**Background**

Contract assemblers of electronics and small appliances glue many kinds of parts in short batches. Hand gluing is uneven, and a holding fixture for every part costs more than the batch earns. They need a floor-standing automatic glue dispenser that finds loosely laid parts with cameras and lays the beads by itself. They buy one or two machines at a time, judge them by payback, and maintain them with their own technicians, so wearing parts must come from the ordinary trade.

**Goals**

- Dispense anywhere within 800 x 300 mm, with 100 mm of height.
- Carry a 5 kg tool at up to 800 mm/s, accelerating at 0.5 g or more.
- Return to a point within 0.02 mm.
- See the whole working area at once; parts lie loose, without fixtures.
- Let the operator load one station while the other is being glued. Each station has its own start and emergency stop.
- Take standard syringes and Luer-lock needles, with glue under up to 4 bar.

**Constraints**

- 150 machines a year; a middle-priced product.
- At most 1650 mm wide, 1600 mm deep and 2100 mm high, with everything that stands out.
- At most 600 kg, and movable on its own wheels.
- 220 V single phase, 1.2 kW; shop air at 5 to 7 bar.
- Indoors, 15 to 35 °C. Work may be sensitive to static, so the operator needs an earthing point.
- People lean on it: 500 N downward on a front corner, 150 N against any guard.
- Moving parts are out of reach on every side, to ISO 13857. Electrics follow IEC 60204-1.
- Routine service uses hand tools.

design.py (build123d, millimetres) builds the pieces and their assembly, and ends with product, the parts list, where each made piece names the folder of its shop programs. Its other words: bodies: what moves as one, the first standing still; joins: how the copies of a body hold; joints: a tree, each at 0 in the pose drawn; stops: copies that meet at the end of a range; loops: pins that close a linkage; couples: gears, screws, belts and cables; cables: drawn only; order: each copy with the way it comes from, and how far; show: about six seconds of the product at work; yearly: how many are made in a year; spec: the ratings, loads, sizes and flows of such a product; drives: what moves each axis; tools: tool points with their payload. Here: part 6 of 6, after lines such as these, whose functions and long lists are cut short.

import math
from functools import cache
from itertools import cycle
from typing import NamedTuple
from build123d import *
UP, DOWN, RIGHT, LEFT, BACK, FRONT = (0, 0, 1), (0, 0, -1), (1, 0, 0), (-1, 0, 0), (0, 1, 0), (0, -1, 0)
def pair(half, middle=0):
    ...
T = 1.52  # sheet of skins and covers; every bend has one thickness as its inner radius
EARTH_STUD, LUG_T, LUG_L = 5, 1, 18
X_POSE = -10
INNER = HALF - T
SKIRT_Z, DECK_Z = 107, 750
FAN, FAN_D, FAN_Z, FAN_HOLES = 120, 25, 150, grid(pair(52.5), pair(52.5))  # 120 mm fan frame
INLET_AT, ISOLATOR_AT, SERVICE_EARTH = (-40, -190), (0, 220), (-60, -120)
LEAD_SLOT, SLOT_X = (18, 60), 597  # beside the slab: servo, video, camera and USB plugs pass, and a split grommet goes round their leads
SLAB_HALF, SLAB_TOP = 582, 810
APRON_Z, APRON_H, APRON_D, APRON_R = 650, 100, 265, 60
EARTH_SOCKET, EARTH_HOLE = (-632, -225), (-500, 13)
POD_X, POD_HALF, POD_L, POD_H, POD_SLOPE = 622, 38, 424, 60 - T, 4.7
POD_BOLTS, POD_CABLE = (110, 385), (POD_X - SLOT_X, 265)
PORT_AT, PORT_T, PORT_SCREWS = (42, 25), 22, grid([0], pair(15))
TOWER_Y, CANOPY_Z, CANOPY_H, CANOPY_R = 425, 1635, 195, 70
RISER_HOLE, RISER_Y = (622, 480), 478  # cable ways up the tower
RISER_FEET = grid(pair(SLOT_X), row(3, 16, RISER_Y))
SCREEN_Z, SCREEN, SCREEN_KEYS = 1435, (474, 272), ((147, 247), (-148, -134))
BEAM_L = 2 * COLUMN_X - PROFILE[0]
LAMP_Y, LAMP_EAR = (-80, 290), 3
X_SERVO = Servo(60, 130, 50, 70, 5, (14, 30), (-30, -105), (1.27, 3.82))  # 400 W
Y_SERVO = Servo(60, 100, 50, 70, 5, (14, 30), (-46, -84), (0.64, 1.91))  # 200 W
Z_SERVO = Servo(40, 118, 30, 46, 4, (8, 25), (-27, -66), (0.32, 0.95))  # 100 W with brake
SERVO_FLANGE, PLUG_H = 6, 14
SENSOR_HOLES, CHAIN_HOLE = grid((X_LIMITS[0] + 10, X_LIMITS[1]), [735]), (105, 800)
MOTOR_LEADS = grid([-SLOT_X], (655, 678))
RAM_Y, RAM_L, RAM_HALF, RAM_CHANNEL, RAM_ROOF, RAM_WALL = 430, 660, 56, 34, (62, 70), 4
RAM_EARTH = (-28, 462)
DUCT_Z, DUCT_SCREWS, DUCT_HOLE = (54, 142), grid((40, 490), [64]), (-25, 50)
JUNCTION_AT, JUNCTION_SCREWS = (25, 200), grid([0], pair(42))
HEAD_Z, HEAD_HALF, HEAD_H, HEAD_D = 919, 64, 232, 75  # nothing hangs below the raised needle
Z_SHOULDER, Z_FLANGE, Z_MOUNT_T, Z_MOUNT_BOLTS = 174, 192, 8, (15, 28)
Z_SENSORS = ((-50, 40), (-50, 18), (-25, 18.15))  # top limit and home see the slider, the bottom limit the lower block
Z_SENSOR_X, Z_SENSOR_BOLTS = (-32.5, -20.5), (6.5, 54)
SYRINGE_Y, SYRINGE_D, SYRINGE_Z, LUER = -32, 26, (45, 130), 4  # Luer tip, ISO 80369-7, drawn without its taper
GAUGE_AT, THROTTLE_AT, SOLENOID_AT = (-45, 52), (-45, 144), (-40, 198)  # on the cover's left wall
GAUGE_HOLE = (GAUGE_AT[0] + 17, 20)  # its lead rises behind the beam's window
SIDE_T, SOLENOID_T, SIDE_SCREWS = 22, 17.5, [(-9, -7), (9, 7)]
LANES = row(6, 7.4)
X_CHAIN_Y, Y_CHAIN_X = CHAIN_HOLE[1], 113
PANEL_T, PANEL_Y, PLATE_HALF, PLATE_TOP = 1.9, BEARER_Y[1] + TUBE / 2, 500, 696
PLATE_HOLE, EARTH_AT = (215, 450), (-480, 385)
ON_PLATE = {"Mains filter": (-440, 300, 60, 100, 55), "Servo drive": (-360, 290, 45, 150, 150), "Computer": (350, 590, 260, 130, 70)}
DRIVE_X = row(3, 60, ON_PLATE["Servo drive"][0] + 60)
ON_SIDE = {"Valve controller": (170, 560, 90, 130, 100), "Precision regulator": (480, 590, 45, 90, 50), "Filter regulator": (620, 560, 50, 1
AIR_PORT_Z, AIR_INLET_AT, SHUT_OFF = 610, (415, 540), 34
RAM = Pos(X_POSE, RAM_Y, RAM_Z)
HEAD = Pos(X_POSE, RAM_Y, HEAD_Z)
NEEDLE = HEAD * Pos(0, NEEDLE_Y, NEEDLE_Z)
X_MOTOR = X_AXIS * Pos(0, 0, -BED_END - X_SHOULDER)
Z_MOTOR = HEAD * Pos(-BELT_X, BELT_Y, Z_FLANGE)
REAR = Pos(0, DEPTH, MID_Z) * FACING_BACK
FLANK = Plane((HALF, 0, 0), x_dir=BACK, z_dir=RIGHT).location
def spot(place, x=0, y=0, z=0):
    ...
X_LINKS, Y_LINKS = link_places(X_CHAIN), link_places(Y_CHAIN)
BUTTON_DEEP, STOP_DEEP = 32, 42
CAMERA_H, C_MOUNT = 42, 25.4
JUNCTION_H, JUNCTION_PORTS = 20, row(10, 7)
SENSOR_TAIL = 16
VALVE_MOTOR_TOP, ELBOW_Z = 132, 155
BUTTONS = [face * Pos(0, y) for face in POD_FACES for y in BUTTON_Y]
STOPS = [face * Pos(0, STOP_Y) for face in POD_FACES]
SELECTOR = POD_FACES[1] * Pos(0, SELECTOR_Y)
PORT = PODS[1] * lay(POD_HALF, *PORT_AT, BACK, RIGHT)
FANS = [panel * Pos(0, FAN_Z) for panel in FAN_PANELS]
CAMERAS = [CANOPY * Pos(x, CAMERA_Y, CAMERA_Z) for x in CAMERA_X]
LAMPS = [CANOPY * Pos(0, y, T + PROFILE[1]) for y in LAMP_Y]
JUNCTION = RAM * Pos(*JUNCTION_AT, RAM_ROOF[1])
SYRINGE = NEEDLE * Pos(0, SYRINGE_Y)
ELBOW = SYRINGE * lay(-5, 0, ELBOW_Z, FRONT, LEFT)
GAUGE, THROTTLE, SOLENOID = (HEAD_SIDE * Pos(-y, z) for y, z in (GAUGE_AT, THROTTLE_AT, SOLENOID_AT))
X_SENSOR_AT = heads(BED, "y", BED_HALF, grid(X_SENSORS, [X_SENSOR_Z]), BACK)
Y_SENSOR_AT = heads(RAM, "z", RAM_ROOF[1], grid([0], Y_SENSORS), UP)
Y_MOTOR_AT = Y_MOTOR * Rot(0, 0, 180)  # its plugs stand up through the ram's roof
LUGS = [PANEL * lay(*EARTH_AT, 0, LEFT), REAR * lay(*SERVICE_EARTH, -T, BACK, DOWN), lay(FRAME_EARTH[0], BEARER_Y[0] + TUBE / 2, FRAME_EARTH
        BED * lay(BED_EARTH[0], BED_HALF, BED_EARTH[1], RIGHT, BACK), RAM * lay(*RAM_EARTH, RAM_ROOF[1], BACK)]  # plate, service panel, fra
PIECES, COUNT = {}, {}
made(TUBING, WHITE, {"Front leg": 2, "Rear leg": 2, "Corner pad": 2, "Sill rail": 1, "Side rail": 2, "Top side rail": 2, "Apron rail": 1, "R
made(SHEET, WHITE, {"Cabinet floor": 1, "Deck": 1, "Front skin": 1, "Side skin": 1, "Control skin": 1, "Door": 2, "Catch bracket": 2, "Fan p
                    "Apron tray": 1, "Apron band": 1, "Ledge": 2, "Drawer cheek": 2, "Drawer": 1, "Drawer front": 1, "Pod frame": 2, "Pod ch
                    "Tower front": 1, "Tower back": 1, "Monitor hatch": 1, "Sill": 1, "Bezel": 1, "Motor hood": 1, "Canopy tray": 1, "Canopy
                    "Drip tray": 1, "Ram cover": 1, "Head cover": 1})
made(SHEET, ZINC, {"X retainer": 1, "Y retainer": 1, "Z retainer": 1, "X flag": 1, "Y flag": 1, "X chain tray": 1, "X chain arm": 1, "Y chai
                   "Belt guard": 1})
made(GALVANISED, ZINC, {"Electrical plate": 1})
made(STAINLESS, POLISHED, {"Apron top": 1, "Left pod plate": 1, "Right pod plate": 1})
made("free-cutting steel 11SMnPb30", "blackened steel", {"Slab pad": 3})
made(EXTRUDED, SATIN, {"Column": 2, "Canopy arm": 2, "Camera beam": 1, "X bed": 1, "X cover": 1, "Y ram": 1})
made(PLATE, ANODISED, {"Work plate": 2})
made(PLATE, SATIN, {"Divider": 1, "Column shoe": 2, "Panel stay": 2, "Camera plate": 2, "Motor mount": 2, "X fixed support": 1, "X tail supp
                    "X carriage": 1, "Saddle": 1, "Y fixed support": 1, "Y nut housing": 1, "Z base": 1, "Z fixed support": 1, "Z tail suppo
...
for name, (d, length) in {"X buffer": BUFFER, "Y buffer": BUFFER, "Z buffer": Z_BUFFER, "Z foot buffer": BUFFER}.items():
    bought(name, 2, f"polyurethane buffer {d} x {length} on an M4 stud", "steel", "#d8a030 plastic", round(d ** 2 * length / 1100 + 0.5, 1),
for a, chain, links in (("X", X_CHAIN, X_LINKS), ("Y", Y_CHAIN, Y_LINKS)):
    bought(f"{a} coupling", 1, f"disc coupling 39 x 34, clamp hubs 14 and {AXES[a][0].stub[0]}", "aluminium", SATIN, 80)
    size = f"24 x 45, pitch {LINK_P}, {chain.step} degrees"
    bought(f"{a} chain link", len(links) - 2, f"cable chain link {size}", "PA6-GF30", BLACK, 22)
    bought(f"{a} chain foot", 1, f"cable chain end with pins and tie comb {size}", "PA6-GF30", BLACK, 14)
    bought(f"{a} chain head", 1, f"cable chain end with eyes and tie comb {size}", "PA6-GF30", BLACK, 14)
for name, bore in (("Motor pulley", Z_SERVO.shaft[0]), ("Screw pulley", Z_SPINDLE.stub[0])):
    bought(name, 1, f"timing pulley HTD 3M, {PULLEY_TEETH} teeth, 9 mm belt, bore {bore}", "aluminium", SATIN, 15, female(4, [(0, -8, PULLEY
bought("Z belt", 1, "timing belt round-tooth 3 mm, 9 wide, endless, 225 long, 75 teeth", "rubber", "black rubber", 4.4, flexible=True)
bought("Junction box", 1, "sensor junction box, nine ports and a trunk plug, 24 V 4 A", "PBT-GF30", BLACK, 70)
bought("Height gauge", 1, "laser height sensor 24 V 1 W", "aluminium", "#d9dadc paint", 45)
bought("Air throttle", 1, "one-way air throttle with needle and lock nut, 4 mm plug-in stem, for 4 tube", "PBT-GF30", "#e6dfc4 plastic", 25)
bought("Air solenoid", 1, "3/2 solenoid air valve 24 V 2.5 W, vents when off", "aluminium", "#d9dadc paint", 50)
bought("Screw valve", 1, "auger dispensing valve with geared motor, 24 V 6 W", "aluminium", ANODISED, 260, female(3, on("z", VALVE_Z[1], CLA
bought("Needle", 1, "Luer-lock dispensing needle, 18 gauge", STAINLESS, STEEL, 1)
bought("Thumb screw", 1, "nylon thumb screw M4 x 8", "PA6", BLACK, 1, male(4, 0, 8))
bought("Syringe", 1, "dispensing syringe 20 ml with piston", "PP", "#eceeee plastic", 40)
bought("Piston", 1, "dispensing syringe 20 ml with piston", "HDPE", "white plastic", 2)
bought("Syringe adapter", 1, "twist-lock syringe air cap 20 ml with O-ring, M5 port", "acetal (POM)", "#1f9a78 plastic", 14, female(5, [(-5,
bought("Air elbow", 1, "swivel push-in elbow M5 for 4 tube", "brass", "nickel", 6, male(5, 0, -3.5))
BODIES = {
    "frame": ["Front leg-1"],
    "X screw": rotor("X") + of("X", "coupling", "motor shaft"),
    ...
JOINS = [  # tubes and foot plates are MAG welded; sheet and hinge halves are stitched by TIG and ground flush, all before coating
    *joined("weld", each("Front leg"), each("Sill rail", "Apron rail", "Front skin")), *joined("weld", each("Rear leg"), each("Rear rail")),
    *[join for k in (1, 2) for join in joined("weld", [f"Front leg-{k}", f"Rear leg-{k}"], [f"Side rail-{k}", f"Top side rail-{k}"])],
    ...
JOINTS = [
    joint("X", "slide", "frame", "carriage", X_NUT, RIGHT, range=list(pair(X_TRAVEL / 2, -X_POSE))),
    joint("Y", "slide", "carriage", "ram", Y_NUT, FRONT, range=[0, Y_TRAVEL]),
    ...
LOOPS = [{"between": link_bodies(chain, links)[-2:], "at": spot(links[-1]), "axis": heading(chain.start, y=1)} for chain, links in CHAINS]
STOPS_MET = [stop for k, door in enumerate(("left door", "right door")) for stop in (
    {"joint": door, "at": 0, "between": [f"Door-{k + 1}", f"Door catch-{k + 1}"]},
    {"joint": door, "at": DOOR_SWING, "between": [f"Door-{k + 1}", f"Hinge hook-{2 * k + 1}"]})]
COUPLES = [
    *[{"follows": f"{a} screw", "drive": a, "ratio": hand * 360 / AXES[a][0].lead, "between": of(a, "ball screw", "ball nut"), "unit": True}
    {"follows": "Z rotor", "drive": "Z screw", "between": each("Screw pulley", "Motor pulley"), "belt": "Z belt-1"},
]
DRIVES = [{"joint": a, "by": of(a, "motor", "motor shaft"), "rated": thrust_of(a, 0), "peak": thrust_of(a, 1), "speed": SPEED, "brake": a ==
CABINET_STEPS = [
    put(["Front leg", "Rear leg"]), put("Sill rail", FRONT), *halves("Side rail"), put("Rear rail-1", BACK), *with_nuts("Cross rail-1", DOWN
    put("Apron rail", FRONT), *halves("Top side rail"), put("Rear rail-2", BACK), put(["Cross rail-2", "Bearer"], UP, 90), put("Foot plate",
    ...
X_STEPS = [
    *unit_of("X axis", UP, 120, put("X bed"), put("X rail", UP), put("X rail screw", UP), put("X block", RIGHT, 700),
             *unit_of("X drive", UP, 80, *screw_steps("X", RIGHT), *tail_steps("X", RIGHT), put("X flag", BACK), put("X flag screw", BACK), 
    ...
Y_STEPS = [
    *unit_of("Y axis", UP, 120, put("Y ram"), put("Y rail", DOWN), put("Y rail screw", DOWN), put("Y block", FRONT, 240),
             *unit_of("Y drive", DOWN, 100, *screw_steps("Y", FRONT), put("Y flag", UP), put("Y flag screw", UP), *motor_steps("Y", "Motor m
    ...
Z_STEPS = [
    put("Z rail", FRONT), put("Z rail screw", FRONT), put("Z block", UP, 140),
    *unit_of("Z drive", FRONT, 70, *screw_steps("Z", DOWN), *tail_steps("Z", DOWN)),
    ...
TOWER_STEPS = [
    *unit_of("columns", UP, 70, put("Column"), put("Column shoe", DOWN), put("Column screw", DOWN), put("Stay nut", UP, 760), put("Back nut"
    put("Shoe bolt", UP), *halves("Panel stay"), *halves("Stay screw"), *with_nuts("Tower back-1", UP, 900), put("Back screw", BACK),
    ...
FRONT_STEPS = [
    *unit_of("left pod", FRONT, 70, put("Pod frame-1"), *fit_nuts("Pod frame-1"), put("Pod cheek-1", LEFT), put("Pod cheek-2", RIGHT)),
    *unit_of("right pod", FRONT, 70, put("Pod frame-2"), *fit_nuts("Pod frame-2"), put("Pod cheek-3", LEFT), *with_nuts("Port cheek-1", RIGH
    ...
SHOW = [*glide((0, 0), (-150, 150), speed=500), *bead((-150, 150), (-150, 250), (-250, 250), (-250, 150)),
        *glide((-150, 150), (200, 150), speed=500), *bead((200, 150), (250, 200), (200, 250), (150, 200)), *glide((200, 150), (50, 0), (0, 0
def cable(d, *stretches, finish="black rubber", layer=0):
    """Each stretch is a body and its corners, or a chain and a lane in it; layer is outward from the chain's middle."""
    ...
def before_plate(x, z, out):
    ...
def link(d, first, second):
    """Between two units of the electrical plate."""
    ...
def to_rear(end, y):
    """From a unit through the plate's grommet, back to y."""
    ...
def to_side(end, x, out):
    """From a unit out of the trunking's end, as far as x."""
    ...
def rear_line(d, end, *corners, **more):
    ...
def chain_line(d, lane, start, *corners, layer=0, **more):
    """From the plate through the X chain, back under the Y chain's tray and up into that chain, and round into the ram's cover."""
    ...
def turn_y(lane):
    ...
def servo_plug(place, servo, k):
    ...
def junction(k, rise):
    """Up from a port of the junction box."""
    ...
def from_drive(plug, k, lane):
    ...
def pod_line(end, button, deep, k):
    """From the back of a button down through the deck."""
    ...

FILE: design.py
def riser(s, k, top):
    """Up one side of the tower, beside its column."""
    (x, y), hole = RISER_FEET[k + 3 * (s > 0)], (s * RISER_HOLE[0], RISER_HOLE[1] + 7.5 * (k - 1))
    return [(x, y, DECK_Z - 150), (x, y, SLAB_TOP), (*hole, SLAB_TOP + 50), (*hole, top)]


def to_monitor(s):
    y = TOWER_Y + T + 6.5
    return riser(s, 0, SCREEN_Z - 60) + [(s * RISER_HOLE[0], y, SCREEN_Z), (s * (SCREEN[0] / 2 + 12), y, SCREEN_Z)]


def to_canopy(s, k, end):
    high = CANOPY_Z + 130 + 10 * k
    return riser(s, k, high) + [(*end[:2], high), end]


def from_computer(k):
    x, z, _, high, _ = ON_PLATE["Computer"]
    return [before_plate(x + 30 + 20 * k, z - high / 2 - drop, 30) for drop in (0, 50)]


def arch(a, b):
    return [a, ((a[0] + b[0]) / 2, (a[1] + b[1]) / 2, a[2] + 20), b]


def over_head(k, port, *corners):
    """From the junction box out through the cover's grommet and over the head."""
    x, y, _ = spot(RAM, DUCT_HOLE[0] + 9 * math.cos(k), DUCT_HOLE[1] + 9 * math.sin(k))
    start = junction(port, 26 + 3 * k)
    return "ram", start + [(x, y, start[1][2]), *arch((x, y, corners[0][2]), corners[0]), *corners[1:]]


def into_head(k, *corners):
    """From the junction box through the base's window, and down a corner of the Z motor."""
    (u, v), high = ((-56, -26), (-52.5, -26), (-53.5, -22.5), (-56.8, -22.5))[k], 142 + 4 * k
    inside = [(-50, 110, high), (-54, 5, high), (u, v, high), (u, v, Z_FLANGE - Z_SERVO.length), *corners]
    return cable(3, ("ram", junction(2 + k, 14 + 3 * k) + [spot(HEAD, *corner) for corner in inside]))


def z_sensor_line(k):
    (y, z), tail = Z_SENSORS[k], Z_SENSOR_X[0] - SENSOR_TAIL
    return into_head(k, (tail - 10, y + 3.2 * (k == 1), 56), (tail - 10, y, z), (tail, y, z))


def gauge_line():
    (y, z), x = GAUGE_HOLE, -HEAD_HALF - SIDE_T / 2 - 2
    return into_head(3, (11 - HEAD_HALF, y, 56), (11 - HEAD_HALF, y, z), (x, y, z), (x, y, GAUGE_AT[1] - 16))


def y_sensor_line(k):
    x, y, z = spot(Y_SENSOR_AT[k], 0, 0, SENSOR_TAIL)
    start = junction((6, 7, 8)[k], 11)
    return cable(3, ("ram", start + [(x, y, start[1][2]), (x, y, z)]))


def x_sensor_line(k):
    x, y, z = spot(X_SENSOR_AT[k], 0, 0, SENSOR_TAIL)
    hole = SENSOR_HOLES[k // 2]
    return rear_line(3, ("Terminals", 100), (x, hole[1], DECK_Z - 190 + 5 * k), (x, hole[1], z), (x, y, z))


def x_motor_line(d, plug, k):
    x, y, z = spot(X_MOTOR, 9, X_SERVO.side / 2 + PLUG_H / 2, X_SERVO.plugs[k])
    hole = MOTOR_LEADS[k]
    return rear_line(d, (plug, DRIVE_X[0] + 20 * k), (*hole, PLATE_HOLE[1] + 60), (*hole, SLAB_TOP), (x, hole[1], z), (x, y, z))


def to_lug(k, lead=25):
    """Straight into an earth lug's barrel."""
    return [spot(LUGS[k], LUG_L + out, 0, 2.5) for out in (lead, 0)]


def air_port(name, s):
    y, _, wide, _, deep = ON_SIDE[name]
    return spot(FLANK, y + s * wide / 2, AIR_PORT_Z, deep / 2)


def controller_line(end, k):
    """From a unit of the plate to the back of the valve controller."""
    y, z, *_, deep = ON_SIDE["Valve controller"]
    x, y, z = spot(FLANK, y, z - 40 + 12 * k, -deep)
    return cable(4, ("frame", to_side(end, x - 40, 26 + 5 * k) + [(x - 40, y, z), (x, y, z)]))


# Rails and what they feed:
#   230 V 10 A: inlet, main switch, breaker, filter, terminals; from there the 24 V supply and, through two contactors in series, the three drives.
#   24 V 10 A, 8.3 A drawn: computer 2.5 A, lamps 2 A, monitor 1 A, valve controller 0.9 A, PLC and sensors 0.6 A, relay and coils 0.4 A, fans 0.4 A, board 0.5 A.
#   X, Y, Z motors (2.8, 1.6, 1.1 A; peak three times that): Servo drive-1, -2, -3, by 4 x 0.75 mm2 cables; encoders by screened 6 mm cables; pulses from the PLC.
#   Z brake, air solenoid, lamps: the three switches of the interface board, from PLC outputs; the brake (0.3 A) by its own 2 x 0.5 mm2 lead through both chains.
#     A suppressor diode in series with the brake's freewheel diode lets the brake set quickly.
#   Six limit sensors: through the terminals straight to their drives' limit inputs, which brake at peak torque within 2 ms.
#   Three home sensors, height gauge, buttons and selector: PLC inputs, through the terminals. Sensors on the ram share the junction box and its 14-core trunk.
#   Both stop buttons: in series, in each of the safety relay's two channels; the right pod's rear button resets it. It cuts board and valve controller at once,
#     which sets the brake, vents the syringe and stops the auger, and drops the contactors 0.3 s later, when the drives have stopped.
#   Valve motor: valve controller, through the trunk. Cameras: the computer's PoE ports.
#   Fans: 24 V terminals, always on. Both blow in through their filters; the air goes round the plate's ends and out by the doors' gaps, 100 cm2.
#   Earth: from the inlet with the mains cores to the earth blocks; from there one wire each to electrical plate, service panel, frame, X bed, ram
#     and wrist-strap socket, and a core in each motor cable. Tower, canopy and pods carry 48 V DC at most, doors and rear guard nothing.
#   Mains gear lies behind the screwed barrier and rear panels, and its terminals are finger-safe.
# Air: shut-off, filter regulator and precision regulator outside; then inlet, both chains, solenoid, throttle, syringe. Its tubes stand among the cables
TOP = spot(Y_LINKS[-1])[2]
Y_PLUGS, Z_PLUGS = ([servo_plug(place, servo, k) for k in (0, 1)] for place, servo in ((Y_MOTOR_AT, Y_SERVO), (Z_MOTOR, Z_SERVO)))
INLET_END, AIR_END, ISOLATOR_ENDS = spot(REAR, *INLET_AT, -26), spot(FLANK, *AIR_INLET_AT, -20), [spot(REAR, u, ISOLATOR_AT[1], -55 - T) for u in pair(12)]
SOLENOID_PORT, SOLENOID_LEAD = spot(SOLENOID, 6, 27, SOLENOID_T - 5), spot(SOLENOID, -8, 18, 8)
VALVE_LEAD, ELBOW_END, THROTTLE_END = spot(NEEDLE, 0, 0, VALVE_MOTOR_TOP), spot(ELBOW, 0, 12, 11), spot(THROTTLE, 15, 0, SIDE_T / 2)
DUCT_X, DUCT_Y, _ = spot(RAM, *DUCT_HOLE)
LOOP_Z, AIR_OUT, EARTH_WAY = HEAD_Z + HEAD_H + 8, air_port("Precision regulator", -1), (EARTH_HOLE[0], APRON_Z + EARTH_HOLE[1])
VALVE_LOOP = ((-58, -80, 236), (-76, -84, 160), (-68, -112, 160), (-48, -104, 212))  # slack for the Z stroke
AIR_LOOP = ((-75, -92, 144), (-100, -112, 160), (-76, -126, 200), (-48, -128, 226))
EARTH_GREEN, AIR_BLUE = "#7fb030 rubber", "#3070c0 rubber"
CABLES = [
    cable(8, ("frame", [INLET_END, (INLET_END[0], 910, INLET_END[2]), (ISOLATOR_ENDS[0][0], 910, ISOLATOR_ENDS[0][2]), ISOLATOR_ENDS[0]])),
    rear_line(8, ("Breaker", -460), (ISOLATOR_ENDS[1][0], 890, ISOLATOR_ENDS[1][2]), ISOLATOR_ENDS[1]),
    link(6, ("Breaker", -460), ("Mains filter", -420)), link(6, ("Mains filter", -460), ("Terminals", 0)),
    link(6, ("Terminals", 0), ("Contactor", -400)), link(6, ("Contactor", -380), ("Contactor", -340)),
    *[link(5, ("Contactor", at), ("mains", x - 20)) for at, x in zip((-340, -360, -320), DRIVE_X)],
    link(5, ("Terminals", 20), ("Power supply", -240)), link(5, ("Power supply", -200), ("Terminals", 40)),
    *[link(4, ("Terminals", 40), end) for end in (("Safety relay", -280), ("PLC", -160), ("Computer", 260))],
    link(4, ("Safety relay", -280), ("Board", -140)), *[controller_line(end, k) for k, end in enumerate((("Safety relay", -280), ("PLC", -60), ("Terminals", 120)))],
    *[link(3, ("Safety relay", -280), ("Contactor", x)) for x in (-420, -360)], link(3, ("Safety relay", -280), ("PLC", -140)),
    *[link(5, ("PLC", -120), ("control", x + 20)) for x in DRIVE_X], link(6, ("PLC", -80), ("Terminals", 60)), link(5, ("PLC", -40), ("Computer", 280)),
    *[link(4, ("Terminals", 100), ("limits", x + 20)) for x in DRIVE_X],
    link(4, ("PLC", -160), ("Board", -120)), link(4, ("Board", -60), ("Terminals", 80)),

    cable(3, ("frame", to_side(("Terminals", 0), -530, 20) + [before_plate(-530, EARTH_AT[1], 2.5), to_lug(0)[1]]), finish=EARTH_GREEN),
    rear_line(3, ("Terminals", 20), (to_lug(1)[0][0], 940, PLATE_HOLE[1]), *to_lug(1, 40), finish=EARTH_GREEN),
    cable(3, ("frame", to_side(("Terminals", 20), -520, 44) + [(-520, 300, to_lug(2, 60)[0][2]), *to_lug(2, 60)]), finish=EARTH_GREEN),
    rear_line(3, ("Terminals", 20), *[(SENSOR_HOLES[0][0], SENSOR_HOLES[0][1] - 6, z) for z in (DECK_Z - 170, to_lug(3)[0][2])], *to_lug(3, 32), finish=EARTH_GREEN),
    chain_line(3, 0, to_rear(("Terminals", 20), X_CHAIN_Y), (X_POSE + RAM_EARTH[0], turn_y(0), TOP + 6), *to_lug(4), layer=6, finish=EARTH_GREEN),
    cable(3, ("frame", to_side(("Terminals", 0), -545, 24) + [(EARTH_WAY[0], 110, EARTH_WAY[1]), (EARTH_WAY[0], -60, EARTH_WAY[1]), (*EARTH_SOCKET, EARTH_WAY[1]),
                                                               (*EARTH_SOCKET, DECK_Z - 12)]), finish=EARTH_GREEN),
    *[rear_line(3, ("Terminals", 40), (x, 930, z), (x, y, z)) for x, y, z in (spot(place, 0, 0, -T - FAN_D) for place in FANS)],
    x_motor_line(7, "motor", 0), x_motor_line(6, "encoder", 1), *[x_sensor_line(k) for k in range(3)],
    *[pod_line(("Terminals", 100), place, BUTTON_DEEP, k % 3) for k, place in enumerate(BUTTONS[:-1])], pod_line(("Safety relay", -280), BUTTONS[-1], BUTTON_DEEP, 2),
    pod_line(("Terminals", 100), SELECTOR, BUTTON_DEEP, 3),
    *[pod_line(("Safety relay", -280), place, STOP_DEEP, 4) for place in STOPS],
    cable(3, ("frame", from_computer(3) + [(SLOT_X, POD_CABLE[1], DECK_Z - 200), (SLOT_X, POD_CABLE[1], DECK_Z + 22),
                                           (POD_X - 12, PORT_AT[0], DECK_Z + PORT_AT[1]), spot(PORT)])),
    cable(5, ("frame", to_side(("Terminals", 40), -560, 30) + to_monitor(-1))), cable(6, ("frame", from_computer(0) + to_monitor(1))),
    *[cable(4, ("frame", to_side(("Terminals", 80), -560, 36 + 6 * k) + to_canopy(-1, k + 1, spot(place, -BEAM_L / 2 + 40, 0, LAMP_EAR)))) for k, place in enumerate(LAMPS)],
    *[cable(6, ("frame", from_computer(k + 1) + to_canopy(1, k + 1, spot(place, 0, 0, CAMERA_H + 12)))) for k, place in enumerate(CAMERAS)],
    *[chain_line(d, lane, from_drive(plug, 1, lane), (X_POSE + RAM_HALF - 10, turn_y(lane), TOP), (*end[:2], TOP), end) for d, lane, plug, end in zip((7, 6), LANES, ("motor", "encoder"), Y_PLUGS)],
    chain_line(6, LANES[2], to_rear(("Terminals", 120), X_CHAIN_Y - LANES[2]), (X_POSE + JUNCTION_AT[0], turn_y(LANES[2]), TOP), *junction(9, TOP - spot(JUNCTION)[2] - JUNCTION_H)[::-1]),
    chain_line(6, LANES[3], [AIR_END, (PLATE_HALF + 40, *AIR_INLET_AT), (PLATE_HALF + 40, X_CHAIN_Y - LANES[3], AIR_INLET_AT[1])],
               (DUCT_X, turn_y(LANES[3]), TOP), (DUCT_X, DUCT_Y, TOP), *arch((DUCT_X, DUCT_Y, LOOP_Z), (*SOLENOID_PORT[:2], LOOP_Z)), SOLENOID_PORT),
    chain_line(6, LANES[4], from_drive("encoder", 2, LANES[4]), (Z_PLUGS[1][0] + 5, turn_y(LANES[4]), TOP), (Z_PLUGS[1][0] + 5, RAM_Y + 160, TOP),
               (Z_PLUGS[1][0], RAM_Y + 90, Z_PLUGS[1][2]), Z_PLUGS[1]),
    chain_line(7, LANES[5], from_drive("motor", 2, LANES[5]), (Z_PLUGS[0][0] - 4, turn_y(LANES[5]), TOP), (Z_PLUGS[0][0] - 4, *Z_PLUGS[0][1:])),
    chain_line(4, LANES[5], to_rear(("Board", -80), X_CHAIN_Y - LANES[5]), (Z_PLUGS[0][0] + 5, turn_y(LANES[5]), TOP + 7), (Z_PLUGS[0][0] + 5, *Z_PLUGS[0][1:]), layer=7),
    *[y_sensor_line(k) for k in range(3)], *[z_sensor_line(k) for k in range(3)],
    cable(3, over_head(3, 0, (*SOLENOID_LEAD[:2], LOOP_Z - 10), SOLENOID_LEAD)), gauge_line(),
    cable(4, over_head(6, 1, *[spot(HEAD, *p) for p in VALVE_LOOP]), ("slide", [(*VALVE_LEAD[:2], VALVE_LEAD[2] + 45), VALVE_LEAD]), finish="#c4c4c6 rubber"),
    cable(4, ("ram", [THROTTLE_END, *[spot(HEAD, *p) for p in AIR_LOOP]]), ("slide", [(*ELBOW_END[:2], ELBOW_END[2] + 18), ELBOW_END]), finish="white rubber"),
    cable(6, ("frame", [AIR_OUT, (AIR_OUT[0], AIR_INLET_AT[0], AIR_PORT_Z), spot(FLANK, *AIR_INLET_AT, 45), spot(FLANK, *AIR_INLET_AT, 18)]), finish=AIR_BLUE),
    cable(6, ("frame", [air_port("Filter regulator", -1), air_port("Precision regulator", 1)]), finish=AIR_BLUE),
]


product = {
    "name": "Panoramic-vision automatic glue dispenser",
    "yearly": 150,
    "pieces": PIECES,
    "bodies": BODIES,
    "joins": JOINS,
    "joints": JOINTS,
    "loops": LOOPS,
    "stops": STOPS_MET,
    "couples": COUPLES,
    "drives": DRIVES,
    "tools": [{"on": "Needle-1", "at": spot(NEEDLE), "payload_kg": 5}],
    "cables": CABLES,
    "order": CABINET_STEPS + X_STEPS + Y_STEPS + Z_STEPS + TOWER_STEPS + FRONT_STEPS,
    "show": SHOW,
    "spec": {"grams": 518000, "volts": 220, "watts": 1200,
             "loads": [{"on": "Apron band-1", "newtons": 500, "way": DOWN, "at": [INNER, APRON_R - APRON_D, DECK_Z]}],  # someone leans on a corner
             "flows": [{"of": "glue", "bar": 4, "in": spot(SYRINGE, 0, 0, SYRINGE_Z[0] + 20), "out": spot(NEEDLE, 0, 0, 2), "bore": 0.6}]},
}
